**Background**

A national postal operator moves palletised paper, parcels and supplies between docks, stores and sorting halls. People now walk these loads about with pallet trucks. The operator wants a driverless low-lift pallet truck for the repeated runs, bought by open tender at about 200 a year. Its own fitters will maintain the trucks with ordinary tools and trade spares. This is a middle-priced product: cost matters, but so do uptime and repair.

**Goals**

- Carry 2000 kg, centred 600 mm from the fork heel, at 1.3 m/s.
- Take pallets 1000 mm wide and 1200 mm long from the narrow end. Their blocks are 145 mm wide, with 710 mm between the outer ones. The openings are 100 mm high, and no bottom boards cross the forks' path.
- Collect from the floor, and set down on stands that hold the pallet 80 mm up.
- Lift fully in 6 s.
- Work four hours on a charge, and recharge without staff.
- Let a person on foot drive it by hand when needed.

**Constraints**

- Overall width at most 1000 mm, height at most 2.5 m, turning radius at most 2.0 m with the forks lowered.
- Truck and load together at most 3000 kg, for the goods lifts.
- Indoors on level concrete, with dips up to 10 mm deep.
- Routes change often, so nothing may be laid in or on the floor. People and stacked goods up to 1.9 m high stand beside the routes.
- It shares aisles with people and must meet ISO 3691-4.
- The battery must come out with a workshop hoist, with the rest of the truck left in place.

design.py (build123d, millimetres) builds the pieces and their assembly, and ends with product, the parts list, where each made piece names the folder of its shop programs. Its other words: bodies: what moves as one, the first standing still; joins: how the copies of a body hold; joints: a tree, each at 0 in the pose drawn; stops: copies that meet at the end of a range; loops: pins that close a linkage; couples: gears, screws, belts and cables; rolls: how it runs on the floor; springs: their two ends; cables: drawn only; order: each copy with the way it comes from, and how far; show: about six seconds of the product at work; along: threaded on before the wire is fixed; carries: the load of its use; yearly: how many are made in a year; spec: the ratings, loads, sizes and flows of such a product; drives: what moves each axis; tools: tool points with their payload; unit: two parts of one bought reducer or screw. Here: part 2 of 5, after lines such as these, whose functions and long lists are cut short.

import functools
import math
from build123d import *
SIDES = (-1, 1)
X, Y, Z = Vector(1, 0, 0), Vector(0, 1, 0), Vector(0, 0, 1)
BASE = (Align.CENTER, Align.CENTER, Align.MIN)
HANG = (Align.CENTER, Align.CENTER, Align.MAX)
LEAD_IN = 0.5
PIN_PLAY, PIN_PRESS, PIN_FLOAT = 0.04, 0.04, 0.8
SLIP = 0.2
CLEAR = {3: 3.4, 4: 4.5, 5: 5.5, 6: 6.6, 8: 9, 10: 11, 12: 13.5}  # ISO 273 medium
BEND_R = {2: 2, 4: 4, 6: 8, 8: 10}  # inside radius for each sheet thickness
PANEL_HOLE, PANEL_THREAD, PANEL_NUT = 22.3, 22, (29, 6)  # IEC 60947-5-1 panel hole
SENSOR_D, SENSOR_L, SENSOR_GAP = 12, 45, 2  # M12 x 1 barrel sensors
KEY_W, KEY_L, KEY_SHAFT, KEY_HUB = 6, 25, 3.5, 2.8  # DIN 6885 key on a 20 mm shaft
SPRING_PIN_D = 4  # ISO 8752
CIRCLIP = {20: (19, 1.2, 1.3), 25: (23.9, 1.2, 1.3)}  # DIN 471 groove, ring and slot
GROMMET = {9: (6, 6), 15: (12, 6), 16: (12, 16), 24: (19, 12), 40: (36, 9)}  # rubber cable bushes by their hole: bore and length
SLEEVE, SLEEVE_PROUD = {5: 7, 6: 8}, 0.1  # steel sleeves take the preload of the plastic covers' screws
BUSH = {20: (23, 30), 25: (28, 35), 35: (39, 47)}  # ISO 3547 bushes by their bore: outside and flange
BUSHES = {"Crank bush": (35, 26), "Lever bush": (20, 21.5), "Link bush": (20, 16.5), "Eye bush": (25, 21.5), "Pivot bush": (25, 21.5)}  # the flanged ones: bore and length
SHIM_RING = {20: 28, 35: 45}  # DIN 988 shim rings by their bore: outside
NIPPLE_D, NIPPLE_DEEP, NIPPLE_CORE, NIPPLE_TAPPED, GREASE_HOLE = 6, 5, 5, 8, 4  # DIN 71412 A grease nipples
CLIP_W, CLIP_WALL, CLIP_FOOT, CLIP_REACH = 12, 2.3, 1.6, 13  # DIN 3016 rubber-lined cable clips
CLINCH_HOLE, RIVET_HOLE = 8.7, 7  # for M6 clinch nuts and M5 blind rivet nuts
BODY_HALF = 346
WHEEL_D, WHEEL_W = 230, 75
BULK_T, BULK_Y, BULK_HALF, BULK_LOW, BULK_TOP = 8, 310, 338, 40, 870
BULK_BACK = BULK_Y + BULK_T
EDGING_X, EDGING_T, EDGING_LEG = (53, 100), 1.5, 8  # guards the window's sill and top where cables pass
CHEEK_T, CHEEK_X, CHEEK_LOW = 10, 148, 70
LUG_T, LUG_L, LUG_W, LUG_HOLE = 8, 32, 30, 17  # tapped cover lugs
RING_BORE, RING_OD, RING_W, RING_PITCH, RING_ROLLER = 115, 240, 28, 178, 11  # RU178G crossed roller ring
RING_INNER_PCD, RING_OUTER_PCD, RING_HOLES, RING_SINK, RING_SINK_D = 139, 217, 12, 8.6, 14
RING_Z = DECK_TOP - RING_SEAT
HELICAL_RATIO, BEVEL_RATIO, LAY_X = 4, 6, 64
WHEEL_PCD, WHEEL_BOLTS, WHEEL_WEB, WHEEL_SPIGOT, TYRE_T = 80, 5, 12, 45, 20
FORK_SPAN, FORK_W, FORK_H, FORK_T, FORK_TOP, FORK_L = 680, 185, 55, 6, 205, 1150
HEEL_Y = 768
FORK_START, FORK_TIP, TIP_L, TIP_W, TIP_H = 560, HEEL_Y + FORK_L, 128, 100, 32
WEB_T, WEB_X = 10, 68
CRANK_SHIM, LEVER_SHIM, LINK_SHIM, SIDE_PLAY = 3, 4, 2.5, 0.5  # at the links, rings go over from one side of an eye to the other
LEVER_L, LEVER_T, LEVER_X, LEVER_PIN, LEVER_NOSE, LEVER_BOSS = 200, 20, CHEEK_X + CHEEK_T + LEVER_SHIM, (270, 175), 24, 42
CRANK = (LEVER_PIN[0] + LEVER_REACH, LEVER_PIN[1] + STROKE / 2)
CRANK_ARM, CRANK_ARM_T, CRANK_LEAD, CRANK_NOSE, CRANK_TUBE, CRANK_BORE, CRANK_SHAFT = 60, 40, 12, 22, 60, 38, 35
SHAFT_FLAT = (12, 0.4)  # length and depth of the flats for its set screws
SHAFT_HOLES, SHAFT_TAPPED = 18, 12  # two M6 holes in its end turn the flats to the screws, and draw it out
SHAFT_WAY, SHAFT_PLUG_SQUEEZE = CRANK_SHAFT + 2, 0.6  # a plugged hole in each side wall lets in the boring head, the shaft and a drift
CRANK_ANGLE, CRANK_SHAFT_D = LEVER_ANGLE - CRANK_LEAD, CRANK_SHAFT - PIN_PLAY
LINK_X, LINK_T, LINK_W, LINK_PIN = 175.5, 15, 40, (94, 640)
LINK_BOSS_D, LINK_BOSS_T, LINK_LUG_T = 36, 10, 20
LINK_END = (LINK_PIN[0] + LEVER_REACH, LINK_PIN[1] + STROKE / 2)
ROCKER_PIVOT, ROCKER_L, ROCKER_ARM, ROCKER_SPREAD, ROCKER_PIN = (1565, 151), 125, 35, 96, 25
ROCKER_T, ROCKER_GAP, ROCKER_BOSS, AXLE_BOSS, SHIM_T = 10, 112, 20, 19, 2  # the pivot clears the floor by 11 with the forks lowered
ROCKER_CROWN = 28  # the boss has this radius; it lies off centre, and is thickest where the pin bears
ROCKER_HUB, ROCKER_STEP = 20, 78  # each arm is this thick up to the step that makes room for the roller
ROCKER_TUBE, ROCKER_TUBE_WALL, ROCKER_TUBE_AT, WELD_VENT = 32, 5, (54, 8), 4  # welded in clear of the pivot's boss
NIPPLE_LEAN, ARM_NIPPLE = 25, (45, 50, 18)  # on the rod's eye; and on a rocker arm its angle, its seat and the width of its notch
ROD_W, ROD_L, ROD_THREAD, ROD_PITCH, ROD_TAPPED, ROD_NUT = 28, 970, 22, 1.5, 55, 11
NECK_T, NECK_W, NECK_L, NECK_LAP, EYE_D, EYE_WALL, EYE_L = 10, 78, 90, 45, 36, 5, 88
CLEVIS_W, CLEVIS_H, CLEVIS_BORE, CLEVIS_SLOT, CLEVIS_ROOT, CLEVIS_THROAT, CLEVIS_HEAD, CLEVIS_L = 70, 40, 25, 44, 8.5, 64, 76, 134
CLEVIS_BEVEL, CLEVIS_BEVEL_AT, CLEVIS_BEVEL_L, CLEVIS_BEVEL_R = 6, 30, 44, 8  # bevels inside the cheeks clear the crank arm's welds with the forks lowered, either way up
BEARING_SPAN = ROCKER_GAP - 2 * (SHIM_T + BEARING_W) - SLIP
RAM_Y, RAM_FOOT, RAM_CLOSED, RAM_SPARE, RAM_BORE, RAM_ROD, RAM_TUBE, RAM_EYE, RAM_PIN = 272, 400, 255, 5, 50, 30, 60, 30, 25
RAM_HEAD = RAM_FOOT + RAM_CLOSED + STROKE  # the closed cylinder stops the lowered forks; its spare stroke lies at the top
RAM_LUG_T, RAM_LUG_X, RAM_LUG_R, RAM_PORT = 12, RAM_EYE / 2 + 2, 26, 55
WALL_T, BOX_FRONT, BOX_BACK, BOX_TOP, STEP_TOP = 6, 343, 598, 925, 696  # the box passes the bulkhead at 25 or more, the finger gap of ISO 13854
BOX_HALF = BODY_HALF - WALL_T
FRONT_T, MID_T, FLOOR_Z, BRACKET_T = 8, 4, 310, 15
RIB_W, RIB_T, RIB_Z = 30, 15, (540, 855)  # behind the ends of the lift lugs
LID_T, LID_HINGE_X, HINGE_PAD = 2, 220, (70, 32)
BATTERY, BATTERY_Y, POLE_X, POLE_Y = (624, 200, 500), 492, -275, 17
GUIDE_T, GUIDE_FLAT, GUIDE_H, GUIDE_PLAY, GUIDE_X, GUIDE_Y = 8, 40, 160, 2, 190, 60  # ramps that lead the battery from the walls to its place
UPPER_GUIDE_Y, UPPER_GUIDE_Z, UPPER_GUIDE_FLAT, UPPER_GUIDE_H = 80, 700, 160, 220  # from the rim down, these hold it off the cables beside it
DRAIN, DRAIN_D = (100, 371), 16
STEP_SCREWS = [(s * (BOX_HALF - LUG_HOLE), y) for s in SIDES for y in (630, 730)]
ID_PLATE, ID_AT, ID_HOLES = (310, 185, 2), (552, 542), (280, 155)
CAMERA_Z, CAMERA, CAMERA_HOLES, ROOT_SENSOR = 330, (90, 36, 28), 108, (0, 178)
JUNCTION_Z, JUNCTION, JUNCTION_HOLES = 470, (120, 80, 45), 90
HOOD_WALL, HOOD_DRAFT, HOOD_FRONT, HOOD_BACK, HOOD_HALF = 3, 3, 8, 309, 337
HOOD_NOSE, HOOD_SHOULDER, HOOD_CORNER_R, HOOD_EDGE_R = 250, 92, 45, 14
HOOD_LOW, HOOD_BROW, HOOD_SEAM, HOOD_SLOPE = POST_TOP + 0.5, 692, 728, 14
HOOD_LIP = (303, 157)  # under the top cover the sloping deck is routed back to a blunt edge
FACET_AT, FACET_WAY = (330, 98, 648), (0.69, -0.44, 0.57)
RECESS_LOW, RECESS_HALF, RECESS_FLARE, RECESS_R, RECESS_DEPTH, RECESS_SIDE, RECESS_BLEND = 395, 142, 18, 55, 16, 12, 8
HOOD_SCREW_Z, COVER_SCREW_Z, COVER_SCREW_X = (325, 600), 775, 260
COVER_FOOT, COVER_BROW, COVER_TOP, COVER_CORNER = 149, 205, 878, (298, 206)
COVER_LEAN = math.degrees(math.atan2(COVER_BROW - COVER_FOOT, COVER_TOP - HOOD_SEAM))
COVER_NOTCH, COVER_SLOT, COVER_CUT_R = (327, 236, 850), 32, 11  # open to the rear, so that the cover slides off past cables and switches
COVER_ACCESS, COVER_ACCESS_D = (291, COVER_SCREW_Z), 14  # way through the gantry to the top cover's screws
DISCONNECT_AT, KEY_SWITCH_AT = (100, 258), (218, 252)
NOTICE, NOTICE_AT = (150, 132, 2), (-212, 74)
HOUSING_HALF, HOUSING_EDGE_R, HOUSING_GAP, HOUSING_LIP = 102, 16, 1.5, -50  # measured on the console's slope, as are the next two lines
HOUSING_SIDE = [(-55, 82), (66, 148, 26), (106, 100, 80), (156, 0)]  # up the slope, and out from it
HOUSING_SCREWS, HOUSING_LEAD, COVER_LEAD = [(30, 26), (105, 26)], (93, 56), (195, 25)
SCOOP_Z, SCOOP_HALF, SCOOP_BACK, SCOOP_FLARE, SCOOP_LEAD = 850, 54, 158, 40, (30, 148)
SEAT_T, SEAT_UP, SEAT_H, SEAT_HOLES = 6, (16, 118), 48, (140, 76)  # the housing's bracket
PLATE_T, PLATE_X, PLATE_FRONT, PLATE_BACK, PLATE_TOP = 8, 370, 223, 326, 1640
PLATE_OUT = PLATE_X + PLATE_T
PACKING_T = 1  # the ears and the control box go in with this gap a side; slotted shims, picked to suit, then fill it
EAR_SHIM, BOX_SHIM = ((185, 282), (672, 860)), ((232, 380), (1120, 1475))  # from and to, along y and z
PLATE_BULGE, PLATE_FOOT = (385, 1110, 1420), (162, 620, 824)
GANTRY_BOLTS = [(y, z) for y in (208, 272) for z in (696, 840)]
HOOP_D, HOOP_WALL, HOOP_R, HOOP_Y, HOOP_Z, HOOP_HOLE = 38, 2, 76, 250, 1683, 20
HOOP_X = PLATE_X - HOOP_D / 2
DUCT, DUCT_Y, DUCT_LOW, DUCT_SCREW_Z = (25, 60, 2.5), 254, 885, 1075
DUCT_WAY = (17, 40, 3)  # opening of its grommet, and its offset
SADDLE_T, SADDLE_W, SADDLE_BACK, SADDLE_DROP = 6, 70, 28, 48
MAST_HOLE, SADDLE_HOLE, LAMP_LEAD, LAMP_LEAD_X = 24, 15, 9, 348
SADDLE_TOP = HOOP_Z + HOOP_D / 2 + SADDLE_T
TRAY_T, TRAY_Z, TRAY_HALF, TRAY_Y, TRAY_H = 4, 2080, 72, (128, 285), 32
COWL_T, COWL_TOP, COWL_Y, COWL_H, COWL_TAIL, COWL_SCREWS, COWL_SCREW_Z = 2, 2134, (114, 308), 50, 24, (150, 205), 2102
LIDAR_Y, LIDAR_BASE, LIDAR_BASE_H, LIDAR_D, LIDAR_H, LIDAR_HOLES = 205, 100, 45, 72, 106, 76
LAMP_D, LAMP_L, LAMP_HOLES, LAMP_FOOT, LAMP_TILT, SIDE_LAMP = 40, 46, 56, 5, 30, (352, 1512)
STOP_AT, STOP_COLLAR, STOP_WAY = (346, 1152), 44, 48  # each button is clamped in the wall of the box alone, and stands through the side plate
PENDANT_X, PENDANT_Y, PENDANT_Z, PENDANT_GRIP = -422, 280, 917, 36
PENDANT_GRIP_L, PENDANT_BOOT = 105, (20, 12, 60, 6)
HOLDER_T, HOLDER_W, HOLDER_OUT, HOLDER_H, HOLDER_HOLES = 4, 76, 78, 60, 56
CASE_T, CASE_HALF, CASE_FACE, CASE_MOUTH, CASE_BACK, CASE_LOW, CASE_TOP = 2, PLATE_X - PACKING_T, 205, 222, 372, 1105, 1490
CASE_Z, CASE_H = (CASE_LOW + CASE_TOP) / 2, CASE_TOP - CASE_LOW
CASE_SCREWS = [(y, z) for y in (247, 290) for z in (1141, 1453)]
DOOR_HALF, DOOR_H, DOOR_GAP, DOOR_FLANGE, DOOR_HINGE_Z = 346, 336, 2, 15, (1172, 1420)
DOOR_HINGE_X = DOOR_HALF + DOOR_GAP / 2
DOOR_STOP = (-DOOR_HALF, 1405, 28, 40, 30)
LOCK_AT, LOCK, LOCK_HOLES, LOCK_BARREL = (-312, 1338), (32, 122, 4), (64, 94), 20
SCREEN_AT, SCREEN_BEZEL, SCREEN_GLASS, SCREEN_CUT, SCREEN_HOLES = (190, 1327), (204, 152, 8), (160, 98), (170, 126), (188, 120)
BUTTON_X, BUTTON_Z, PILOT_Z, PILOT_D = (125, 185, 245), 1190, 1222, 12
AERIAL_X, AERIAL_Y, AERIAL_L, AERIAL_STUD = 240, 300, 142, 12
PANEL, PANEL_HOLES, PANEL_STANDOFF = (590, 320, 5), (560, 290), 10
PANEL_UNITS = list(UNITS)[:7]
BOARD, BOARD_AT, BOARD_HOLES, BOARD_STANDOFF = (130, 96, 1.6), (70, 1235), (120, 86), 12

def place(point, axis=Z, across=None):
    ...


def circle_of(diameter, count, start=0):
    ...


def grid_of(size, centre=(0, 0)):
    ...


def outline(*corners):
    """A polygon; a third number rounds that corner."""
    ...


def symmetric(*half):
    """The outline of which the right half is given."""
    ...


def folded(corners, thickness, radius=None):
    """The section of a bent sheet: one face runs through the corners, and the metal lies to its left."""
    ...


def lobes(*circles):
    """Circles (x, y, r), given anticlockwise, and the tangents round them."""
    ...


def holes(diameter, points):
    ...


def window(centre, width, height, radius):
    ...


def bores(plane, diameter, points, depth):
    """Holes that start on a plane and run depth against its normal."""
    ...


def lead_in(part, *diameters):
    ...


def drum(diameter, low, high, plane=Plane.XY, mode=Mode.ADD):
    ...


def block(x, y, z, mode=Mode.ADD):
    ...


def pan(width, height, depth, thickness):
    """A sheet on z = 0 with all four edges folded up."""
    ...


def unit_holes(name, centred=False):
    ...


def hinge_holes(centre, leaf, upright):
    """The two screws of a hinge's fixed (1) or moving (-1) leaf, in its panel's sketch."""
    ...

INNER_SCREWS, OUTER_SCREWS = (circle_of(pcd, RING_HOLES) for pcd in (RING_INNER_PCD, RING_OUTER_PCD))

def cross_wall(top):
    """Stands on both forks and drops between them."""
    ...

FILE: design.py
def make_heel_wall():
    with BuildPart() as wall:
        with BuildSketch():
            add(cross_wall(STEP_TOP))
            holes(SENSOR_D, [ROOT_SENSOR])
            window((0, CAMERA_Z), CAMERA[0] + 2, CAMERA[1] + 2, 2)
            holes(5, [(s * CAMERA_HOLES / 2, CAMERA_Z) for s in SIDES] + unit_holes("Charge contactor"))
            holes(CLEAR[5], [(s * JUNCTION_HOLES / 2, JUNCTION_Z) for s in SIDES])
        extrude(amount=WALL_T)
    return wall.part


def make_battery_floor():
    with BuildPart() as floor:
        with BuildSketch():
            add(symmetric((BOX_HALF, BOX_FRONT + FRONT_T), (BOX_HALF, BOX_BACK - MID_T)))
            holes(DRAIN_D, [(s * DRAIN[0], DRAIN[1]) for s in SIDES])  # drains in front of the battery
        extrude(amount=WALL_T)
    return floor.part


def battery_ramp(gap, flat=GUIDE_FLAT, height=GUIDE_H):
    """Stands on y = 0 against a wall at x = 0, and runs out into that wall."""
    with BuildPart() as ramp:
        with BuildSketch():
            add(outline((0, 0), (gap - GUIDE_PLAY, 0), (gap - GUIDE_PLAY, flat, 40), (0, height)))
        extrude(amount=GUIDE_T / 2, both=True)
    return ramp.part


def make_battery_guide():
    return battery_ramp(BOX_HALF - BATTERY[0] / 2)


def make_upper_guide():
    return battery_ramp(BOX_HALF - BATTERY[0] / 2, UPPER_GUIDE_FLAT, UPPER_GUIDE_H)


def make_front_guide():
    return battery_ramp(BATTERY_Y - BATTERY[1] / 2 - BOX_FRONT - FRONT_T)


def make_crank_bracket():
    """About the crank shaft."""
    top, front = FLOOR_Z - CRANK[1], BOX_FRONT - CRANK[0]
    with BuildPart() as bracket:
        with BuildSketch():
            add(outline((front, top), (front, top - 30), (-35, -38, 20), (FORK_START - CRANK[0] - 8, -38, 10), (FORK_START - CRANK[0] - 8, top)))
            holes(CRANK_SHAFT, [(0, 0)])
        extrude(amount=BRACKET_T)
        bores(Plane.XZ.offset(38), 8, [(0, BRACKET_T / 2)], 38)  # set screw
    return bracket.part


def make_lift_lug():
    """About the cylinder's upper pin. It reaches under the top of the bulkhead's window, and spreads to both wall ribs."""
    back, r = BOX_FRONT - RAM_Y, RAM_LUG_R
    low, high, behind_bulkhead = RIB_Z[0] - RAM_HEAD, RIB_Z[1] + RIB_T - RAM_HEAD, BULK_BACK + 5 - RAM_Y
    with BuildPart() as lug:
        with BuildSketch():
            add(outline((-r, -r, r - 2), (36, -r, 20), (behind_bulkhead, low), (back, low), (back, high), (back - 12, high), (behind_bulkhead, r - 4, 6), (-r, r, r - 2)))
            holes(RAM_PIN, [(0, 0)])
        extrude(amount=RAM_LUG_T)
        lead_in(lug, RAM_PIN)
    return lug.part


def make_link_lug():
    back = BOX_FRONT - LINK_END[0]
    with BuildPart() as lug:
        with BuildSketch():
            add(outline((-22, -18, 16), (back, -40), (back, 40), (-22, 18, 16)))
            holes(20, [(0, 0)])
        extrude(amount=LINK_LUG_T)
        lead_in(lug, 20)
    return lug.part


def make_battery_lid():
    with BuildPart() as lid:
        with BuildSketch():
            add(symmetric((BODY_HALF, BOX_FRONT, 3), (BODY_HALF, BOX_BACK - 1, 3)))
            holes(CLINCH_HOLE, [p for s in SIDES for p in hinge_holes((s * LID_HINGE_X, BOX_BACK), -1, False)])
            window((0, BOX_FRONT + 45), 90, 22, 10)  # hand hole, which also vents the top of the box
        extrude(amount=LID_T)
    return lid.part


def make_step_cover():
    with BuildPart() as cover:
        with BuildSketch():
            add(symmetric((BODY_HALF, BOX_BACK + 0.5), (BODY_HALF, HEEL_Y, 3)))
            holes(CLEAR[6], STEP_SCREWS)
        extrude(amount=LID_T)
    return cover.part


def make_identification_plate():
    with BuildPart() as plate:
        with BuildSketch():
            RectangleRounded(*ID_PLATE[:2], 8)
            holes(CLEAR[4], grid_of(ID_HOLES))
        extrude(amount=ID_PLATE[2])
    return plate.part


# Lift linkage


def bush_flange(bore):
    return (BUSH[bore][0] - bore) / 2


CRANK_L = 2 * (BOX_HALF - BRACKET_T - bush_flange(CRANK_SHAFT) - CRANK_SHIM - SIDE_PLAY)
CRANK_SHAFT_L = 2 * BOX_HALF - 1
LINK_LUG_X = LINK_X - bush_flange(20) - LINK_SHIM - SIDE_PLAY - LINK_LUG_T
LEVER_LUG_X = LEVER_X + LEVER_T + bush_flange(20) + LEVER_SHIM + SIDE_PLAY
PIN_HEAD, PIN_COLLAR, PIN_TAIL = 4, 8, 2.5
PIN_GRIP = {  # diameter, length between head and circlip, and length of the pressed seat
    "lever": (20, LEVER_LUG_X + CHEEK_T - CHEEK_X + PIN_FLOAT, 8),
    "link": (20, LINK_X + LINK_T + LINK_SHIM - LINK_LUG_X + PIN_FLOAT, LINK_LUG_T - 2),
    "cylinder": (RAM_PIN, 2 * (RAM_LUG_X + RAM_LUG_T) + PIN_FLOAT, 8),
    "clevis": (CLEVIS_BORE, CLEVIS_W + PIN_FLOAT, 8),
}
BEARING_SPACER, PIN_CHAMFER = 28, 1
AXLE_D, AXLE_L, AXLE_PIN_X = 20 - PIN_PLAY / 4, ROCKER_GAP + 2 * ROCKER_T, (ROCKER_GAP + ROCKER_T) / 2
HUB_GAP = AXLE_L - 2 * ROCKER_HUB
SHANK_D, SEAT_D = ROCKER_PIN - PIN_PLAY, ROCKER_PIN + 0.75 * PIN_PRESS  # of the rod pin and the pivot pin, which are pressed in at their outer ends
PIVOT_SEAT, PIVOT_PIN_X = FORK_W / 2 - WEB_X, (WEB_X + WEB_T + FORK_W / 2 - FORK_T) / 2  # a spring pin between web and flange keeps the pivot pin from walking


def sleeve(outside, bore, length, *chamfered):
    with BuildPart() as tube:
        Cylinder(outside / 2, length)
        Hole(bore / 2)
        if chamfered:
            lead_in(tube, *chamfered)
    return tube.part


def make_crank_tube():
    seat, length = BUSH[CRANK_SHAFT][0], BUSHES["Crank bush"][1]
    with BuildPart() as tube:
        Cylinder(CRANK_TUBE / 2, CRANK_L)
        Hole(CRANK_BORE / 2)
        drum(seat, CRANK_L / 2 - length, CRANK_L / 2, mode=Mode.SUBTRACT)
        drum(seat, -CRANK_L / 2, length - CRANK_L / 2, mode=Mode.SUBTRACT)
        chamfer([e for e in tube.edges().filter_by(GeomType.CIRCLE) if e.radius < CRANK_TUBE / 2 - 1 and abs(e.arc_center.Z) > CRANK_L / 2 - 1], LEAD_IN)
    return tube.part


def crank_lever(length, nose, bore, thickness):
    seat = BUSH[bore][0]
    with BuildPart() as lever:
        with BuildSketch():
            add(lobes((0, 0, LEVER_BOSS), (length, 0, nose)))
            holes(CRANK_TUBE + 2 * SLIP, [(0, 0)])
            holes(seat, [(length, 0)])
        extrude(amount=thickness)
        lead_in(lever, seat)
    return lever.part


def make_lift_lever():
    return crank_lever(LEVER_L, LEVER_NOSE, 20, LEVER_T)


def make_crank_arm():
    with BuildPart() as arm:
        add(crank_lever(CRANK_ARM, CRANK_NOSE, CLEVIS_BORE, CRANK_ARM_T))
        bores(Plane.YZ.offset(CRANK_ARM + CRANK_NOSE), NIPPLE_D, [(0, CRANK_ARM_T / 2)], CRANK_NOSE)
    return arm.part


def make_upper_link():
    with BuildPart() as link:
        with BuildSketch():
            with Locations((LEVER_L / 2, 0)):
                SlotCenterToCenter(LEVER_L, LINK_W)
            holes(BUSH[20][0], [(0, 0), (LEVER_L, 0)])
        extrude(amount=LINK_T)
        lead_in(link, BUSH[20][0])
    return link.part


def plain_pin(diameter, length, cross_holes=()):
    with BuildPart() as pin:
        Cylinder(diameter / 2, length)
        chamfer(pin.edges().filter_by(GeomType.CIRCLE), PIN_CHAMFER)
        if cross_holes:
            bores(Plane.XZ.offset(diameter / 2), SPRING_PIN_D, [(0, z) for z in cross_holes], diameter)
    return pin.part


def make_crank_shaft():
    half, (length, depth) = CRANK_SHAFT_L / 2, SHAFT_FLAT
    with BuildPart() as shaft:
        add(plain_pin(CRANK_SHAFT_D, CRANK_SHAFT_L))
        for s in SIDES:
            block((-CRANK_SHAFT, CRANK_SHAFT), (-CRANK_SHAFT, depth - CRANK_SHAFT_D / 2), (s * (half - length), s * half), Mode.SUBTRACT)
        bores(Plane.XY.offset(half), 6, circle_of(SHAFT_HOLES, 2), SHAFT_TAPPED)
        bores(Plane.XY.offset(half), 5, circle_of(SHAFT_HOLES, 2), SHAFT_TAPPED + 4)
    return shaft.part


def seated_pin(length, seat):
    """Its upper end is larger, and is pressed in."""
    half = length / 2
    with BuildPart() as pin:
        drum(SHANK_D, -half, half - seat)
        drum(SEAT_D, half - seat, half)
        rims = pin.edges().filter_by(GeomType.CIRCLE).sort_by(Axis.Z)
        chamfer([rims[0], rims[-1]], PIN_CHAMFER)
    return pin.part


def make_pivot_pin():
    with BuildPart() as pin:
        add(seated_pin(FORK_W, PIVOT_SEAT))
        bores(Plane.XZ.offset(SEAT_D / 2), SPRING_PIN_D, [(0, PIVOT_PIN_X)], SEAT_D)
    return pin.part


def make_roller_axle():
    return plain_pin(AXLE_D, AXLE_L, [s * AXLE_PIN_X for s in SIDES])


def make_rod_pin():
    return seated_pin(AXLE_L, ROCKER_T)


def headed_pin(diameter, grip, seat):
    """The head bears on z = 0, over a seat that is pressed into the lug; a DIN 471 groove lies at the far end."""
    groove, _, slot = CIRCLIP[diameter]
    with BuildPart() as pin:
        drum(diameter + PIN_COLLAR, 0, PIN_HEAD)
        drum(diameter + PIN_PRESS, -seat, 0)
        drum(diameter - PIN_PLAY, -grip, -seat)
        drum(groove, -grip - slot, -grip)
        drum(diameter - PIN_PLAY, -grip - slot - PIN_TAIL, -grip - slot)
        rims = pin.edges().filter_by(GeomType.CIRCLE).sort_by(Axis.Z)
        chamfer([rims[0], rims[-1]], LEAD_IN)
    return pin.part


def make_lever_pin():
    return headed_pin(*PIN_GRIP["lever"])


def make_link_pin():
    return headed_pin(*PIN_GRIP["link"])


def make_cylinder_pin():
    return headed_pin(*PIN_GRIP["cylinder"])


def make_clevis_pin():
    return headed_pin(*PIN_GRIP["clevis"])


def make_clevis():
    """About its pin, which lies along x; the M22 x 1.5 shank points along z."""
    half = CLEVIS_W / 2
    with BuildPart() as clevis:
        block((-half, half), (-CLEVIS_H / 2, CLEVIS_H / 2), (-CLEVIS_H / 2, CLEVIS_HEAD))
        drum(ROD_THREAD, CLEVIS_HEAD, CLEVIS_L)
        chamfer(clevis.edges().sort_by(Axis.Z)[-1], ROD_PITCH)
        with BuildSketch(Plane.XZ):
            with Locations((0, CLEVIS_THROAT - CLEVIS_HEAD)):
                RectangleRounded(CLEVIS_SLOT, 2 * CLEVIS_HEAD, CLEVIS_ROOT)
        extrude(amount=half, both=True, mode=Mode.SUBTRACT)
        for s in SIDES:
            with BuildSketch(Plane((0, s * CLEVIS_H / 2, CLEVIS_BEVEL_AT), X, Y * -s)):
                RectangleRounded(CLEVIS_SLOT + 2 * CLEVIS_BEVEL, CLEVIS_BEVEL_L, CLEVIS_BEVEL_R)
            extrude(amount=CLEVIS_BEVEL + 1, taper=45, mode=Mode.SUBTRACT)
        bores(Plane.YZ.offset(half), CLEVIS_BORE, [(0, 0)], CLEVIS_W)
        chamfer([e for e in clevis.edges().filter_by(GeomType.CIRCLE) if abs(e.arc_center.X) > half - 1], LEAD_IN)
    return clevis.part


def make_push_rod():
    with BuildPart() as rod:
        Box(ROD_W, ROD_W, ROD_L, align=BASE)
        drum(ROD_THREAD, 0, ROD_TAPPED, mode=Mode.SUBTRACT)
        drum(ROD_THREAD - ROD_PITCH, 0, ROD_TAPPED + 4 * ROD_PITCH, mode=Mode.SUBTRACT)
    return rod.part


def make_rod_neck():
    """Flat enough to pass over the pivot pin; its edge at x = 0 is welded to the eye."""
    slot = ROD_W / 2 + SLIP
    with BuildPart() as neck:
        with BuildSketch():
            add(outline((0, -NECK_W / 2), (0, NECK_W / 2), (-NECK_L, NECK_W / 3), (-NECK_L, slot), (NECK_LAP - NECK_L, slot), (NECK_LAP - NECK_L, -slot), (-NECK_L, -slot), (-NECK_L, -NECK_W / 3)))
        extrude(amount=NECK_T / 2, both=True)
    return neck.part


def make_rod_eye():
    """The nipple's hole between its two bushes points to +x."""
    seat = BUSH[ROCKER_PIN][0]
    with BuildPart() as eye:
        add(sleeve(EYE_D, seat, EYE_L, seat))
        bores(Plane.YZ.offset(EYE_D / 2), NIPPLE_D, [(0, 0)], EYE_D / 2)
    return eye.part


def arm_nipple(way):
    """Its hole meets the pivot's bush on the side that bears no load."""
    angle, seat, _ = ARM_NIPPLE
    return Rot(0, 0, angle) * place((seat, 0, way * ROCKER_HUB / 2), X)


def rocker_arm(way):
    """About the pivot, with the roller's axle on +x; its outer face lies on z = 0, and its hub toward way * z."""
    ear, (angle, seat, notch) = circle_of(2 * ROCKER_ARM, 1, ROCKER_SPREAD)[0], ARM_NIPPLE
    with BuildPart() as arm:
        with BuildSketch():
            add(lobes((0, ROCKER_CROWN - ROCKER_BOSS, ROCKER_CROWN), (ROCKER_L, 0, AXLE_BOSS), (*ear, EYE_D / 2)))
            window(Rot(0, 0, angle) * Pos(seat + notch, 0), 2 * notch, notch, 4)  # sinks the nipple below the fork's top
            holes(BUSH[ROCKER_PIN][0], [(0, 0)])
            holes(ROCKER_PIN, [ear])
            holes(20, [(ROCKER_L, 0)])
        extrude(amount=way * ROCKER_HUB)
        block((ROCKER_STEP, 2 * ROCKER_L), (-ROCKER_L, ROCKER_L), (way * ROCKER_T, way * ROCKER_HUB), Mode.SUBTRACT)
        chamfer([e for e in arm.edges().filter_by_position(Axis.Z, -SLIP, SLIP) if e.is_closed], LEAD_IN)
        bores(Plane.XZ.offset(AXLE_BOSS + 1), SPRING_PIN_D, [(ROCKER_L, way * ROCKER_T / 2)], 3 * AXLE_BOSS)
        bores(Plane(arm_nipple(way)), NIPPLE_D, [(0, 0)], NIPPLE_TAPPED)
        bores(Plane(arm_nipple(way)), NIPPLE_CORE, [(0, 0)], seat)
    return arm.part


def make_rocker_arm():
    return rocker_arm(1)


def make_mirrored_rocker_arm():
    return rocker_arm(-1)


def make_rocker_tube():
    with BuildPart() as tube:
        add(sleeve(ROCKER_TUBE, ROCKER_TUBE - 2 * ROCKER_TUBE_WALL, HUB_GAP))
        bores(Plane.XZ.offset(ROCKER_TUBE / 2), WELD_VENT, [(0, 0)], ROCKER_TUBE / 2)
    return tube.part


def make_bearing_spacer():
    return sleeve(BEARING_SPACER, 20 + SLIP, BEARING_SPAN, BEARING_SPACER)


# Covers


def hood_half(y):
    return HOOD_HALF - (HOOD_BACK - y) * math.tan(math.radians(HOOD_DRAFT))


def hood_side(s, y, z):
    return place((s * hood_half(y), y, z), Vector(s, -math.tan(math.radians(HOOD_DRAFT)), 0), Vector(s * math.tan(math.radians(HOOD_DRAFT)), 1, 0))


def cover_roof(x, y):
    rise = math.tan(math.radians(HOOD_DRAFT))
    return place((x, y, COVER_TOP - (HOOD_BACK - y) * rise), Vector(0, -rise, 1), Vector(0, 1, rise))


COVER_SLOPE = Location(Plane.XZ.offset(-COVER_FOOT)) * Pos(0, HOOD_SEAM) * Rot(-COVER_LEAN, 0, 0)  # x across, y up the slope
TRIM_BACK, COVER_LUG_Y = HOOD_BACK + 12, BULK_Y - LUG_HOLE - 0.6
SEAT_SCREWS = grid_of(SEAT_HOLES, (0, sum(SEAT_UP) / 2))
HOOD_SCREWS = [hood_side(s, COVER_LUG_Y, z) for s in SIDES for z in HOOD_SCREW_Z]
COVER_SCREWS = [hood_side(s, COVER_LUG_Y, COVER_SCREW_Z) for s in SIDES] + [cover_roof(s * COVER_SCREW_X, COVER_LUG_Y) for s in SIDES]


@functools.cache
def hood_skin(inset):
    """The hood as formed, before it is trimmed; an inset of one wall gives its tool side."""
    low, slope = HOOD_LOW - 30, math.radians(HOOD_SLOPE)
    with BuildPart() as skin:
        with BuildSketch(Plane.XY.offset(low)):
            add(symmetric((HOOD_NOSE, HOOD_FRONT, HOOD_CORNER_R), (hood_half(HOOD_SHOULDER), HOOD_SHOULDER, HOOD_CORNER_R), (hood_half(TRIM_BACK + inset), TRIM_BACK + inset)))
            if inset:
                offset(amount=-inset, kind=Kind.INTERSECTION)
        extrude(amount=COVER_TOP - low)
        split(bisect_by=Plane((0, HOOD_FRONT, HOOD_BROW), z_dir=(0, -math.sin(slope), math.cos(slope))).offset(-inset), keep=Keep.BOTTOM)
        for s in SIDES:  # the shoulders fall away toward the corners
            split(bisect_by=Plane((s * FACET_AT[0], *FACET_AT[1:]), z_dir=(s * FACET_WAY[0], *FACET_WAY[1:])).offset(-inset), keep=Keep.BOTTOM)
        lean = math.tan(math.atan2(RECESS_DEPTH, RECESS_SIDE) / 2)
        for depth, grow in ((-RECESS_DEPTH, 2 * RECESS_SIDE), (RECESS_DEPTH, 0)):  # the recessed face, open at the top
            with BuildSketch(Plane.XZ.offset(-HOOD_FRONT - depth - inset)):
                add(symmetric((RECESS_HALF, RECESS_LOW, RECESS_R), (RECESS_HALF + RECESS_FLARE, COVER_TOP)))
                if grow + inset:
                    offset(amount=grow + inset * lean, kind=Kind.INTERSECTION)
        loft(ruled=True, mode=Mode.SUBTRACT)
        for y, radius in ((HOOD_FRONT + RECESS_DEPTH, RECESS_BLEND + inset), (HOOD_FRONT, 2 * RECESS_BLEND - inset)):
            level = skin.edges().filter_by_position(Axis.Y, y + inset - 0.01, y + inset + 0.01)
            fillet([e for e in level if abs(e.center().X) < HOOD_NOSE - HOOD_CORNER_R and low + 1 < e.center().Z < HOOD_BROW - 20], radius)
        fillet([e for e in skin.edges() if e.bounding_box().min.Z > RECESS_LOW + 2 * RECESS_R and e.center().Y < TRIM_BACK - 1], HOOD_EDGE_R - inset)
    return skin.part

def make_hood():
    with BuildPart() as hood:
        add(hood_skin(0))
        add(hood_skin(HOOD_WALL), mode=Mode.SUBTRACT)
        block((-BODY_HALF, BODY_HALF), (0, HOOD_BACK), (HOOD_LOW, HOOD_SEAM - 0.3), Mode.INTERSECT)
        with BuildSketch(Plane.XY.offset(HOOD_SEAM)):
            add(symmetric((*HOOD_LIP, COVER_CUT_R), (HOOD_LIP[0], HOOD_BACK)))
        extrude(amount=-HOOD_WALL, mode=Mode.SUBTRACT)
        for screw in HOOD_SCREWS:
            bores(Plane(screw).offset(1), SLEEVE[6] + SLIP, [(0, 0)], HOOD_WALL + 2)
    return hood.part


@functools.cache
def cover_skin(inset):
    """The top cover as formed, before it is trimmed."""
    low, slope = HOOD_SEAM - 30, Plane(COVER_SLOPE)
    with BuildPart() as skin:
        block((-BODY_HALF, BODY_HALF), (0, TRIM_BACK), (low, COVER_TOP + 10))
        faces = [slope, Plane(cover_roof(0, HOOD_BACK))]
        for s in SIDES:
            corner = Vector(s * COVER_CORNER[0], COVER_FOOT, HOOD_SEAM)
            along = Vector(s * hood_half(COVER_CORNER[1]), COVER_CORNER[1], HOOD_SEAM) - corner
            faces += [Plane(hood_side(s, HOOD_BACK, HOOD_SEAM)), Plane(corner, z_dir=along.cross(slope.y_dir) * s)]
        for face in faces:
            split(bisect_by=face.offset(-inset), keep=Keep.BOTTOM)
        fillet([e for e in skin.edges() if e.center().Z > low + 1 and e.center().Y < TRIM_BACK - 1], HOOD_EDGE_R - inset)
    return skin.part


def make_top_cover():
    with BuildPart() as cover:
        add(cover_skin(0))
        add(cover_skin(HOOD_WALL), mode=Mode.SUBTRACT)
        block((-BODY_HALF, BODY_HALF), (0, HOOD_BACK), (HOOD_SEAM + 0.3, COVER_TOP + 10), Mode.INTERSECT)
        for diameter, spots in COVER_HOLES:
            for spot in spots:
                bores(Plane(spot).offset(1), diameter, [(0, 0)], HOOD_WALL + 2)
        x, y, z = COVER_NOTCH
        with BuildSketch(Plane.XY.offset(z)):
            with Locations(*[(s * PLATE_X, HOOD_BACK) for s in SIDES]):
                RectangleRounded(2 * (PLATE_X - x), 2 * (HOOD_BACK - y), COVER_CUT_R)
            for x, y in (DISCONNECT_AT, KEY_SWITCH_AT):
                with Locations((x, HOOD_BACK)):
                    SlotCenterToCenter(2 * (HOOD_BACK - y), COVER_SLOT, rotation=90)
        extrude(amount=COVER_TOP - z + 1, mode=Mode.SUBTRACT)
    return cover.part


COVER_HOLES = [
    (SLEEVE[6] + SLIP, COVER_SCREWS),
    (SLEEVE[5] + SLIP, [COVER_SLOPE * Pos(*p) for p in SEAT_SCREWS]),
    (14, [COVER_SLOPE * Pos(*COVER_LEAD), cover_roof(-62, 232)]),
]


def make_notice_plate():
    with BuildPart() as plate:
        with BuildSketch():
            RectangleRounded(*NOTICE[:2], 4)
        extrude(amount=NOTICE[2])
    return plate.part


def housing_side(s, up, out):
    draft = math.tan(math.radians(HOOD_DRAFT))
    return place((s * (HOUSING_HALF - out * draft), up, out), Vector(s, 0, draft), Y)


ON_SLOPE = COVER_SLOPE.inverse()
HOOD_DECK = Plane(ON_SLOPE * place((0, HOOD_FRONT, HOOD_BROW), Z.rotate(Axis.X, HOOD_SLOPE), X)).offset(HOUSING_GAP)
HOUSING_SEATS = [housing_side(s, *p) for s in SIDES for p in HOUSING_SCREWS]
HOUSING_HOLES = [(SLEEVE[5] + SLIP, HOUSING_SEATS), (10, [housing_side(1, *HOUSING_LEAD), ON_SLOPE * Pos(*SCOOP_LEAD, SCOOP_Z)])]


@functools.cache
def housing_skin(inset):
    """The centre housing as formed, standing on the console's slope."""
    flare = math.radians(SCOOP_FLARE)
    foot = lambda a, b: (a[0] + (b[0] - a[0]) * (-30 - a[1]) / (b[1] - a[1]), -30)
    with BuildPart() as skin:
        with BuildSketch(Plane.YZ):
            add(outline(foot(*HOUSING_SIDE[:2]), foot(*HOUSING_SIDE[2:]), *HOUSING_SIDE[2:0:-1]))
            if inset:
                offset(amount=-inset, kind=Kind.INTERSECTION)
        extrude(amount=2 * HOUSING_HALF, both=True)
        for s in SIDES:
            split(bisect_by=Plane(housing_side(s, 0, 0)).offset(-inset), keep=Keep.BOTTOM)
        fillet([e for e in skin.edges() if abs(e.center().X) > SCOOP_HALF and e.center().Z > 0], HOUSING_EDGE_R - inset)
        for rise in (0, 30):  # the scoop in its top, open at the front
            with BuildSketch(ON_SLOPE * Pos(0, 0, SCOOP_Z + rise - inset)):
                add(symmetric((SCOOP_HALF, 0), (SCOOP_HALF, SCOOP_BACK, 16)))
                if rise + inset:
                    offset(amount=rise * math.tan(flare) + inset * math.tan(math.pi / 4 - flare / 2), kind=Kind.INTERSECTION)
        loft(ruled=True, mode=Mode.SUBTRACT)
    return skin.part


def make_centre_housing():
    with BuildPart() as housing:
        add(housing_skin(0))
        add(housing_skin(HOOD_WALL), mode=Mode.SUBTRACT)
        for trim in (Plane.XY.offset(0.3), Plane((0, HOUSING_LIP, 0), z_dir=Y), HOOD_DECK):
            split(bisect_by=trim, keep=Keep.TOP)
        for diameter, spots in HOUSING_HOLES:
            for spot in spots:
                bores(Plane(spot).offset(1), diameter, [(0, 0)], HOOD_WALL + 2)
    return housing.part


def make_housing_bracket():
    """On the console's slope; its legs lie against the housing's sides."""
    foot, top = ((housing_side(1, 0, out) * Pos(0, 0, -HOOD_WALL)).position for out in (0, SEAT_H))
    half = foot.X + (top.X - foot.X) * -foot.Z / (top.Z - foot.Z)
    with BuildPart() as bracket:
        with BuildSketch(Plane.XZ.offset(-SEAT_UP[1])):
            add(folded([(-top.X, top.Z), (-half, 0), (half, 0), (top.X, top.Z)], SEAT_T))
        extrude(amount=SEAT_UP[1] - SEAT_UP[0])
        bores(Plane.XY.offset(SEAT_T), 5, SEAT_SCREWS + unit_holes("Voice unit"), SEAT_T)
        for seat in HOUSING_SEATS:
            bores(Plane(seat), 5, [(0, 0)], HOOD_WALL + SEAT_T + 1)
    return bracket.part


# Gantry


def side_plate(fixings):
    (bulge, bulge_low, bulge_top), (toe, sole, knee), (lamp_y, lamp_z) = PLATE_BULGE, PLATE_FOOT, SIDE_LAMP
    with BuildPart() as plate:
        with BuildSketch():
            add(outline((toe, sole, 10), (252, sole, 20), (PLATE_BACK - 4, sole + 70, 30), (PLATE_BACK, bulge_low - 40, 30), (bulge, bulge_low, 20), (bulge, bulge_top, 20), (PLATE_BACK + 10, bulge_top + 50, 6),
                        (lamp_y + 34, lamp_z - 26, 10), (lamp_y + 34, lamp_z + 26, 12), (PLATE_BACK, lamp_z + 30, 8), (PLATE_BACK, PLATE_TOP, 16), (PLATE_FRONT, PLATE_TOP, 16), (PLATE_FRONT, knee + 62, 30), (toe, knee + 12, 30)))
            holes(CLEAR[10], GANTRY_BOLTS)
            holes(COVER_ACCESS_D, [COVER_ACCESS])
            holes(CLEAR[6], CASE_SCREWS)
            holes(STOP_WAY, [STOP_AT])
            holes(LAMP_LEAD, [SIDE_LAMP])
            holes(4, [(lamp_y + y, lamp_z + z) for y, z in circle_of(LAMP_HOLES, 2, LAMP_TILT)])
            for diameter, points in fixings:
                holes(diameter, points)
        extrude(amount=PLATE_T)
    return plate.part


HOLDER_SCREWS = [(PENDANT_Y + s * HOLDER_HOLES / 2, PENDANT_Z - HOLDER_H + 14) for s in SIDES]


def make_left_side_plate():
    return side_plate([(5, HOLDER_SCREWS)])


def make_right_side_plate():
    return side_plate([])


def slotted_shim(extent, screws, diameter, mouth):
    """Slides in past screws that are already started; its slots are open at the edge y = mouth."""
    with BuildPart() as shim:
        with BuildSketch():
            with Locations(tuple(sum(span) / 2 for span in extent)):
                RectangleRounded(*[high - low for low, high in extent], 3)
            for z in {z for _, z in screws}:
                with Locations((mouth, z)):
                    SlotCenterToCenter(2 * max(abs(y - mouth) for y, _ in screws), diameter, mode=Mode.SUBTRACT)
        extrude(amount=PACKING_T)
    return shim.part


def make_ear_shim():
    return slotted_shim(EAR_SHIM, GANTRY_BOLTS, CLEAR[10], EAR_SHIM[0][1])


def make_box_shim():
    with BuildPart() as shim:
        add(slotted_shim(BOX_SHIM, CASE_SCREWS, CLEAR[6], BOX_SHIM[0][0]))
        bores(Plane.XY.offset(PACKING_T), STOP_WAY, [STOP_AT], PACKING_T)
    return shim.part


HOOP_LEG = HOOP_Z - CASE_TOP - 4


def make_hoop():
    """About the middle of its top bar."""
    with BuildPart() as hoop:
        with BuildLine(Plane.XZ) as path:
            FilletPolyline((-HOOP_X, -HOOP_LEG), (-HOOP_X, 0), (HOOP_X, 0), (HOOP_X, -HOOP_LEG), radius=HOOP_R)
        with BuildSketch(Plane((-HOOP_X, 0, -HOOP_LEG))):
            Circle(HOOP_D / 2)
            Circle(HOOP_D / 2 - HOOP_WALL, mode=Mode.SUBTRACT)
        sweep(path=path.line)
        bores(Plane.XY.offset(HOOP_D / 2), HOOP_HOLE, [(0, 0)], HOOP_D / 2)
        bores(Plane.XZ.offset(HOOP_D / 2), LAMP_LEAD, [(0, 0)], HOOP_D / 2)
    return hoop.part


def make_duct():
    width, depth, wall = DUCT
    with BuildPart() as duct:
        with BuildSketch():
            RectangleRounded(width, depth, 2 * wall)
            RectangleRounded(width - 2 * wall, depth - 2 * wall, wall, mode=Mode.SUBTRACT)
        extrude(amount=CASE_LOW - DUCT_LOW)  # the control box slides in on its top
        bores(Plane.XZ.offset(depth / 2), RIVET_HOLE, [(0, DUCT_SCREW_Z - DUCT_LOW)], wall)  # a spare fixing point
    return duct.part


def make_mast_saddle():
    """About the middle of the hoop's top bar."""
    top = HOOP_D / 2 + SADDLE_T
    with BuildPart() as saddle:
        with BuildSketch(Plane.YZ):
            add(folded([(SADDLE_BACK, top), (-top, top), (-top, top - SADDLE_DROP)], SADDLE_T))
        extrude(amount=SADDLE_W / 2, both=True)
        bores(Plane.XY.offset(top), SADDLE_HOLE, [(0, 0)], SADDLE_T)
        bores(Plane.XZ.offset(top), LAMP_LEAD, [(0, 0)], SADDLE_T)
        bores(Plane.XZ.offset(top), 4, circle_of(LAMP_HOLES, 2), SADDLE_T)
    return saddle.part


def make_lidar_post():
    return sleeve(HOOP_D, HOOP_D - 2 * HOOP_WALL, TRAY_Z - SADDLE_TOP)


def make_lidar_tray():
    with BuildPart() as tray:
        with BuildSketch(Plane.XZ.offset(-TRAY_Y[1])):
            add(folded([(-TRAY_HALF, TRAY_H), (-TRAY_HALF, 0), (TRAY_HALF, 0), (TRAY_HALF, TRAY_H)], TRAY_T))
        extrude(amount=TRAY_Y[1] - TRAY_Y[0])
        bores(Plane.XY.offset(TRAY_T), MAST_HOLE, [(0, HOOP_Y)], TRAY_T)
        bores(Plane.XY.offset(TRAY_T), CLEAR[5], grid_of((LIDAR_HOLES, LIDAR_HOLES), (0, LIDAR_Y)), TRAY_T)
        bores(Plane.YZ.offset(TRAY_HALF), 4, [(y, COWL_SCREW_Z - TRAY_Z) for y in COWL_SCREWS], 2 * TRAY_HALF)
    return tray.part


def make_lidar_cowl():
    """Under z = 0; its sides taper toward the rear."""
    half, (front, back), corner = TRAY_HALF + COWL_T, COWL_Y, COWL_T + BEND_R[COWL_T]
    with BuildPart() as cowl:
        with BuildSketch(Plane.XZ.offset(-back)):
            add(folded([(half, -COWL_H), (half, 0), (-half, 0), (-half, -COWL_H)], COWL_T))
        extrude(amount=back - front - corner)
        with BuildSketch(Plane.YZ):
            add(folded([(front + 2 * corner, 0), (front, 0), (front, -COWL_H)], COWL_T))
        extrude(amount=half - corner, both=True)
        with BuildSketch(Plane.YZ):
            add(outline((COWL_SCREWS[1] + 12, -COWL_H), (back, -COWL_H), (back, -COWL_TAIL)))
        extrude(amount=half, both=True, mode=Mode.SUBTRACT)
        bores(Plane.XY, LIDAR_D + 4, [(0, LIDAR_Y)], COWL_T)
        bores(Plane.YZ.offset(half), CLEAR[4], [(y, COWL_SCREW_Z - COWL_TOP) for y in COWL_SCREWS], 2 * half)
    return cowl.part


def make_pendant_holder():
    """Its shelf lies under z = 0 and reaches toward -x."""
    out = -PLATE_OUT - PENDANT_X
    with BuildPart() as holder:
        with BuildSketch(Plane.XZ):
            add(folded([(0, -HOLDER_H), (0, 0), (-HOLDER_OUT, 0)], HOLDER_T))
        extrude(amount=HOLDER_W / 2, both=True)
        with BuildSketch():
            with Locations((-out, 0)):
                Circle(PENDANT_GRIP / 2 + 0.5)
                Rectangle(HOLDER_OUT, PENDANT_BOOT[0] + 2, align=(Align.MAX, Align.CENTER))  # the cord passes here
        extrude(amount=-HOLDER_T, mode=Mode.SUBTRACT)
        bores(Plane.YZ, CLEAR[5], [(y - PENDANT_Y, z - PENDANT_Z) for y, z in HOLDER_SCREWS], HOLDER_T)
    return holder.part


# Control box


def make_control_box():
    """Built in the front view about the middle of its back; z runs toward the door."""
    depth = CASE_BACK - CASE_MOUTH
    top, bottom, side = Plane.XZ.offset(CASE_T - CASE_H / 2), Plane.XZ.offset(CASE_H / 2), Plane.YZ.offset(CASE_HALF)
    with BuildPart() as case:
        add(pan(2 * CASE_HALF, CASE_H, depth, CASE_T))
        for plane, y, length in ((top, HOOP_Y, 28), (bottom, DUCT_Y, 46)):  # cable ways from the hoop and to the ducts
            with BuildSketch(plane):
                with Locations(*[(s * CASE_HALF, CASE_BACK - y) for s in SIDES]):
                    RectangleRounded(62, length, 6)
                Rectangle(2 * (CASE_HALF - CASE_T - 1), 4 * depth, mode=Mode.INTERSECT)
            extrude(amount=-CASE_T, mode=Mode.SUBTRACT)
        bores(top, AERIAL_STUD + 0.3, [(s * AERIAL_X, CASE_BACK - AERIAL_Y) for s in SIDES], CASE_T)
        bores(top, LAMP_LEAD, [(s * LAMP_LEAD_X, CASE_BACK - SIDE_LAMP[0]) for s in SIDES], CASE_T)
        bores(side, CLINCH_HOLE, [(z - CASE_Z, CASE_BACK - y) for y, z in CASE_SCREWS], 2 * CASE_HALF)
        bores(side, PANEL_HOLE, [(STOP_AT[1] - CASE_Z, CASE_BACK - STOP_AT[0])], 2 * CASE_HALF)
        bores(Plane.XY.offset(CASE_T), 7.1, grid_of(PANEL_HOLES), CASE_T)  # clinch standoffs
    return case.part


def make_door_frame():
    """About the middle of its face; x runs to the truck's right, y down and z toward the box."""
    with BuildPart() as frame:
        add(pan(2 * PLATE_OUT, CASE_H, CASE_MOUTH - CASE_FACE, CASE_T))
        with BuildSketch():
            RectangleRounded(2 * (DOOR_HALF + DOOR_GAP), DOOR_H + 2 * DOOR_GAP, 2)
        extrude(amount=CASE_T, mode=Mode.SUBTRACT)
        bores(Plane.XY.offset(CASE_T), CLINCH_HOLE, [p for z in DOOR_HINGE_Z for p in hinge_holes((DOOR_HINGE_X, CASE_Z - z), 1, True)], CASE_T)
    return frame.part


def make_door_stop():
    """An angle behind the frame; z runs toward the box."""
    width, height, depth = DOOR_STOP[2:]
    with BuildPart() as stop:
        with BuildSketch(Plane.XZ):
            add(folded([(-width / 2, 0), (width / 2, 0), (width / 2, depth)], CASE_T))
        extrude(amount=height / 2, both=True)
    return stop.part


def make_door():
    """Built in the front view, behind z = 0."""
    low, high = CASE_Z - DOOR_H / 2, CASE_Z + DOOR_H / 2
    with BuildPart() as door:
        with BuildSketch(Plane.YZ):
            add(folded([(high, -DOOR_FLANGE), (high, 0), (low, 0), (low, -DOOR_FLANGE)], CASE_T))
        extrude(amount=DOOR_HALF, both=True)
        with BuildSketch():
            with Locations(SCREEN_AT):
                RectangleRounded(SCREEN_CUT[0] + 1, SCREEN_CUT[1] + 1, 2)
        extrude(amount=-CASE_T, mode=Mode.SUBTRACT)
        bores(Plane.XY, CLEAR[4], grid_of(SCREEN_HOLES, SCREEN_AT) + [(LOCK_AT[0], LOCK_AT[1] - drop) for drop in LOCK_HOLES], CASE_T)
        bores(Plane.XY, LOCK_BARREL + 0.3, [LOCK_AT], CASE_T)
        bores(Plane.XY, PANEL_HOLE, [(x, BUTTON_Z) for x in BUTTON_X], CASE_T)
        bores(Plane.XY, PILOT_D + 0.3, [(x, PILOT_Z) for x in BUTTON_X], CASE_T)
        bores(Plane.XY, CLINCH_HOLE, [p for z in DOOR_HINGE_Z for p in hinge_holes((DOOR_HINGE_X, z), -1, True)], CASE_T)
    return door.part


def make_mounting_plate():
    with BuildPart() as plate:
        with BuildSketch():
            with Locations((0, CASE_Z)):
                RectangleRounded(*PANEL[:2], 6)
            holes(CLEAR[5], grid_of(PANEL_HOLES, (0, CASE_Z)))
            holes(4, [p for name in PANEL_UNITS for p in unit_holes(name)])
            holes(4.2, grid_of(BOARD_HOLES, BOARD_AT))  # clinch standoffs
        extrude(amount=PANEL[2])
    return plate.part


def make_interface_board():
    with BuildPart() as board:
        with BuildSketch():
            Rectangle(*BOARD[:2])
            holes(3.2, grid_of(BOARD_HOLES))
        extrude(amount=BOARD[2])
    return board.part


# Bought fasteners and bearings


@functools.cache
def make_cap_screw(d, length):
    """ISO 4762."""
    head, key = {3: (5.5, 2.5), 4: (7, 3), 5: (8.5, 4), 6: (10, 5), 8: (13, 6), 10: (16, 8)}[d]
    with BuildPart() as screw:
        drum(head, 0, d)
        drum(d, -length, 0)
        with BuildSketch(Plane.XY.offset(d)):
            RegularPolygon(key / 2, 6, major_radius=False)
        extrude(amount=-0.55 * d, mode=Mode.SUBTRACT)
    return screw.part


@functools.cache
def make_button_screw(d, length):
    """ISO 7380."""
    head, high, key = {4: (7.6, 2.2, 2.5), 5: (9.5, 2.75, 3), 6: (10.5, 3.3, 4), 8: (14, 4.4, 5), 10: (17.5, 5.5, 6)}[d]
    with BuildPart() as screw:
        with BuildSketch(Plane.XZ):
            with BuildLine():
                Polyline((0.22 * head, high), (0, high), (0, -length), (d / 2, -length), (d / 2, 0), (head / 2, 0), (head / 2, 0.15 * high))
                RadiusArc((head / 2, 0.15 * high), (0.22 * head, high), -0.6 * head)
            make_face()
        revolve(axis=Axis.Z)
        with BuildSketch(Plane.XY.offset(high)):
            RegularPolygon(key / 2, 6, major_radius=False)
        extrude(amount=-0.6 * high, mode=Mode.SUBTRACT)
    return screw.part


@functools.cache
def make_countersunk_screw(d, length):
    """ISO 10642; its top face lies on z = 0."""
    with BuildPart() as screw:
        Cone(d / 2, 1.12 * d, 0.62 * d, align=HANG)
        drum(d, -length, 0)
        with BuildSketch():
            RegularPolygon(d / 3, 6, major_radius=False)
        extrude(amount=-0.44 * d, mode=Mode.SUBTRACT)
    return screw.part


@functools.cache
def make_hex_bolt(d, length):
    """ISO 4017."""
    across, high = {12: (18, 7.5)}[d]
    with BuildPart() as bolt:
        with BuildSketch():
            RegularPolygon(across / 2, 6, major_radius=False)
        extrude(amount=high)
        drum(d, -length, 0)
    return bolt.part


@functools.cache
def make_set_screw(d, length):
    """ISO 4026."""
    with BuildPart() as screw:
        drum(d, -length, 0)
        chamfer(screw.edges().sort_by(Axis.Z)[0], 0.6)
        with BuildSketch():
            RegularPolygon(d / 4, 6, major_radius=False)
        extrude(amount=-d / 2, mode=Mode.SUBTRACT)
    return screw.part


@functools.cache
def make_nut(d, across, high):
    with BuildPart() as nut:
        with BuildSketch():
            RegularPolygon(across / 2, 6, major_radius=False)
            Circle(d / 2, mode=Mode.SUBTRACT)
        extrude(amount=high)
    return nut.part


@functools.cache
def make_ring(bore, outside, high):
    """Washers, shims, standoffs and seals, standing on z = 0."""
    with BuildPart() as ring:
        drum(outside, 0, high)
        Hole(bore / 2)
    return ring.part


def make_lock_nut():
    """ISO 7040 M10."""
    with BuildPart() as nut:
        add(make_nut(10, 16, 8.4))
        drum(15, 8.4, 11.4)
        Hole(5)
    return nut.part


def make_clinch_nut():
    with BuildPart() as nut:
        drum(11, 0, 4)
        drum(CLINCH_HOLE, -0.9, 0)
        Hole(3)
    return nut.part


def make_rivet_nut():
    """M5; its head seats on z = 0."""
    with BuildPart() as nut:
        drum(10, 0, 1)
        drum(RIVET_HOLE, -12, 0)  # the collar that folds behind the wall is left out
        Hole(2.5)
        drum(5.6, -6.5, 1, mode=Mode.SUBTRACT)
    return nut.part


def make_dowel():
    """ISO 2338, 6 x 20."""
    with BuildPart() as dowel:
        drum(6, 0, 20)
        chamfer(dowel.edges().filter_by(GeomType.CIRCLE), 0.6)
    return dowel.part


@functools.cache
def make_key():
    """DIN 6885 A."""
    with BuildPart() as key:
        with BuildSketch():
            SlotOverall(KEY_L, KEY_W)
        extrude(amount=KEY_W)
    return key.part


@functools.cache
def make_spring_pin(length):
    """ISO 8752."""
    with BuildPart() as pin:
        Cylinder(SPRING_PIN_D / 2, length)
        chamfer(pin.edges().filter_by(GeomType.CIRCLE), LEAD_IN)
        Hole(0.3 * SPRING_PIN_D)
        block((-0.3, 0.3), (-SPRING_PIN_D, 0), (-length, length), Mode.SUBTRACT)
    return pin.part


@functools.cache
def make_circlip(d):
    """DIN 471, sprung into its groove."""
    inner, thick, back, lug = CIRCLIP[d][0] / 2, CIRCLIP[d][1], 0.13 * d, 4
    with BuildPart() as ring:
        with BuildSketch():
            with Locations((0, 0.2 * back)):
                Circle(inner + 0.8 * back)
            Rectangle(3 * lug, inner + lug, align=(Align.CENTER, Align.MAX))
            Circle(inner + lug, mode=Mode.INTERSECT)
            Circle(inner, mode=Mode.SUBTRACT)
            Rectangle(0.9 * lug, inner + 2 * lug, align=(Align.CENTER, Align.MAX), mode=Mode.SUBTRACT)
            holes(1.7, [(s * lug, -math.sqrt((inner + lug / 2) ** 2 - lug**2)) for s in SIDES])
        extrude(amount=thick)
    return ring.part


@functools.cache
def make_bush(bore, length):
    """The flange seats on z = 0 and the body goes down."""
    outside, flange = BUSH[bore]
    with BuildPart() as bush:
        drum(flange, 0, bush_flange(bore))
        drum(outside, bush_flange(bore) - length, 0)  # sold oversize, and drawn as its seat has sized it
        Hole((bore + 0.02) / 2)
    return bush.part


def make_pivot_bush():
    """With its grease hole toward +x."""
    reach = BUSH[ROCKER_PIN][0] / 2
    with BuildPart() as bush:
        add(make_bush(*BUSHES["Pivot bush"]))
        bores(Plane.YZ.offset(reach), GREASE_HOLE, [(0, -ROCKER_HUB / 2)], reach)
    return bush.part


def make_arm_bush():
    """Hangs under z = 0, with its grease hole toward +x."""
    outside = BUSH[CLEVIS_BORE][0]
    with BuildPart() as bush:
        drum(outside, -CRANK_ARM_T, 0)
        Hole((CLEVIS_BORE + 0.02) / 2)
        bores(Plane.YZ.offset(outside / 2), GREASE_HOLE, [(0, -CRANK_ARM_T / 2)], outside / 2)
    return bush.part


def make_shim(bore, thickness):
    """DIN 988."""
    return make_ring(bore + 0.1, SHIM_RING[bore], thickness)  # a pack is drawn as one ring


def make_grease_nipple():
    """DIN 71412 A; its hexagon seats on z = 0."""
    with BuildPart() as nipple:
        drum(NIPPLE_D, -NIPPLE_DEEP, 0)
        chamfer(nipple.edges().group_by(Axis.Z)[0], 0.6)
        with BuildSketch():
            RegularPolygon(3.5, 6, major_radius=False, rotation=30)
        extrude(amount=3)
        with BuildSketch(Plane.XZ):
            add(outline((0, 3), (3, 3), (2.45, 4.4), (2.45, 5.8), (3.25, 6.8), (3.25, 7.9), (1.6, 10.5), (0, 10.5)))
        revolve(axis=Axis.Z)
        drum(2, 10, 11, mode=Mode.SUBTRACT)
        with Locations((0, 0, 9.6)):
            Sphere(0.9)  # the ball that closes it
        drum(2.5, -NIPPLE_DEEP, 3, mode=Mode.SUBTRACT)
    return nipple.part


def make_shaft_plug():
    """Its face lies flush with the wall, at z = 0, when its rim meets the crank bracket."""
    with BuildPart() as plug:
        drum(SHAFT_WAY + SHAFT_PLUG_SQUEEZE, -WALL_T, 0)
        drum(SHAFT_WAY - 8, -WALL_T, -3, mode=Mode.SUBTRACT)
    return plug.part


def make_cable_bush(hole):
    """The flange seats on z = 0 and the body goes down."""
    bore, length = GROMMET[hole]
    with BuildPart() as bush:
        drum(hole + 4, 0, 2)
        drum(hole + 2 * PIN_PRESS, -length, 0)
        Hole(bore / 2)
    return bush.part


@functools.cache
def make_cable_clip(d):
    """About its screw, standing on z = 0; the cable runs along y, toward -x of it."""
    with BuildPart() as clip:
        with BuildSketch(Plane.XZ):  # band and rubber are drawn as one
            with Locations((-CLIP_REACH, 0)):
                Rectangle(CLIP_REACH + CLIP_W / 2, CLIP_FOOT, align=(Align.MIN, Align.MIN))
            with Locations((-CLIP_REACH, d / 2 + CLIP_WALL)):
                Circle(d / 2 + CLIP_WALL)
                Circle(d / 2, mode=Mode.SUBTRACT)
        extrude(amount=CLIP_W / 2, both=True)
        fillet(clip.edges().filter_by(Axis.Z).group_by(Axis.X)[-1], CLIP_W / 3)
        bores(Plane.XY.offset(CLIP_FOOT), CLEAR[5], [(0, 0)], CLIP_FOOT)
    return clip.part


def make_edge_guard():
    """Astride the bulkhead's edge, which lies along x at z = 0."""
    with BuildPart() as guard:
        with BuildSketch(Plane.YZ):
            add(symmetric((BULK_T / 2 + EDGING_T, -EDGING_LEG), (BULK_T / 2 + EDGING_T, EDGING_T, 2 * EDGING_T)))
            Rectangle(BULK_T - 2 * PIN_PRESS, EDGING_LEG, align=(Align.CENTER, Align.MAX), mode=Mode.SUBTRACT)
        extrude(amount=(EDGING_X[1] - EDGING_X[0]) / 2, both=True)
    return guard.part


def make_duct_grommet():
    """The flange lies under z = 0 and the body goes up into the duct."""
    width, depth, wall = DUCT
    with BuildPart() as grommet:
        with BuildSketch():
            RectangleRounded(width, depth, 2 * wall)
        extrude(amount=-2)
        with BuildSketch():
            RectangleRounded(width - 2 * wall + 2 * PIN_PRESS, depth - 2 * wall + 2 * PIN_PRESS, wall + PIN_PRESS)
        extrude(amount=8)
        with BuildSketch():
            with Locations((0, DUCT_WAY[2])):
                RectangleRounded(*DUCT_WAY[:2], 2)
        extrude(amount=8, both=True, mode=Mode.SUBTRACT)
    return grommet.part


def make_slewing_outer_ring():
    pitch, v, middle = RING_PITCH / 2 + 0.05, RING_ROLLER * 0.7, RING_W / 2
    with BuildPart() as ring:
        with BuildSketch(Plane.XZ):
            add(outline((pitch, 0), (RING_OD / 2 - 1, 0), (RING_OD / 2, 1), (RING_OD / 2, RING_W), (pitch, RING_W), (pitch, middle + v), (pitch + v, middle), (pitch, middle - v)))
        revolve(axis=Axis.Z)
        with Locations(*[(x, y, RING_W) for x, y in OUTER_SCREWS]):
            CounterBoreHole(CLEAR[8] / 2, RING_SINK_D / 2, RING_SINK)
    return ring.part


def make_slewing_inner_ring():
    """The row of crossed rollers is drawn as one ridge."""
    pitch, v, middle = RING_PITCH / 2 - 0.05, RING_ROLLER * 0.7, RING_W / 2
    with BuildPart() as ring:
        with BuildSketch(Plane.XZ):
            add(outline((RING_BORE / 2, 0), (pitch, 0), (pitch, middle - v), (pitch + v, middle), (pitch, middle + v), (pitch, RING_W), (RING_BORE / 2, RING_W)))
        revolve(axis=Axis.Z)
        lead_in(ring, RING_BORE)
        with Locations(*[(x, y, RING_W) for x, y in INNER_SCREWS]):
            CounterBoreHole(CLEAR[8] / 2, RING_SINK_D / 2, RING_SINK)
    return ring.part


# Bought drive parts, with the gearbox drawn about the wheel's centre and its axle along x

AXLE = Plane.YZ
LAY = Plane((LAY_X, 0, 0))
GEARBOX_TOP = RING_Z - WHEEL_D / 2
HELICAL_Z = (129, 149)
OUTPUT_FLANGE = (WHEEL_WEB / 2, 20)
OUTPUT_BEARINGS = ((35, 62, 18, 30), (25, 47, 15, 95))  # bore, outside, width and place of the 32007 and the 32005
OUTPUT_SEAL = (35, 52, 7, 22)
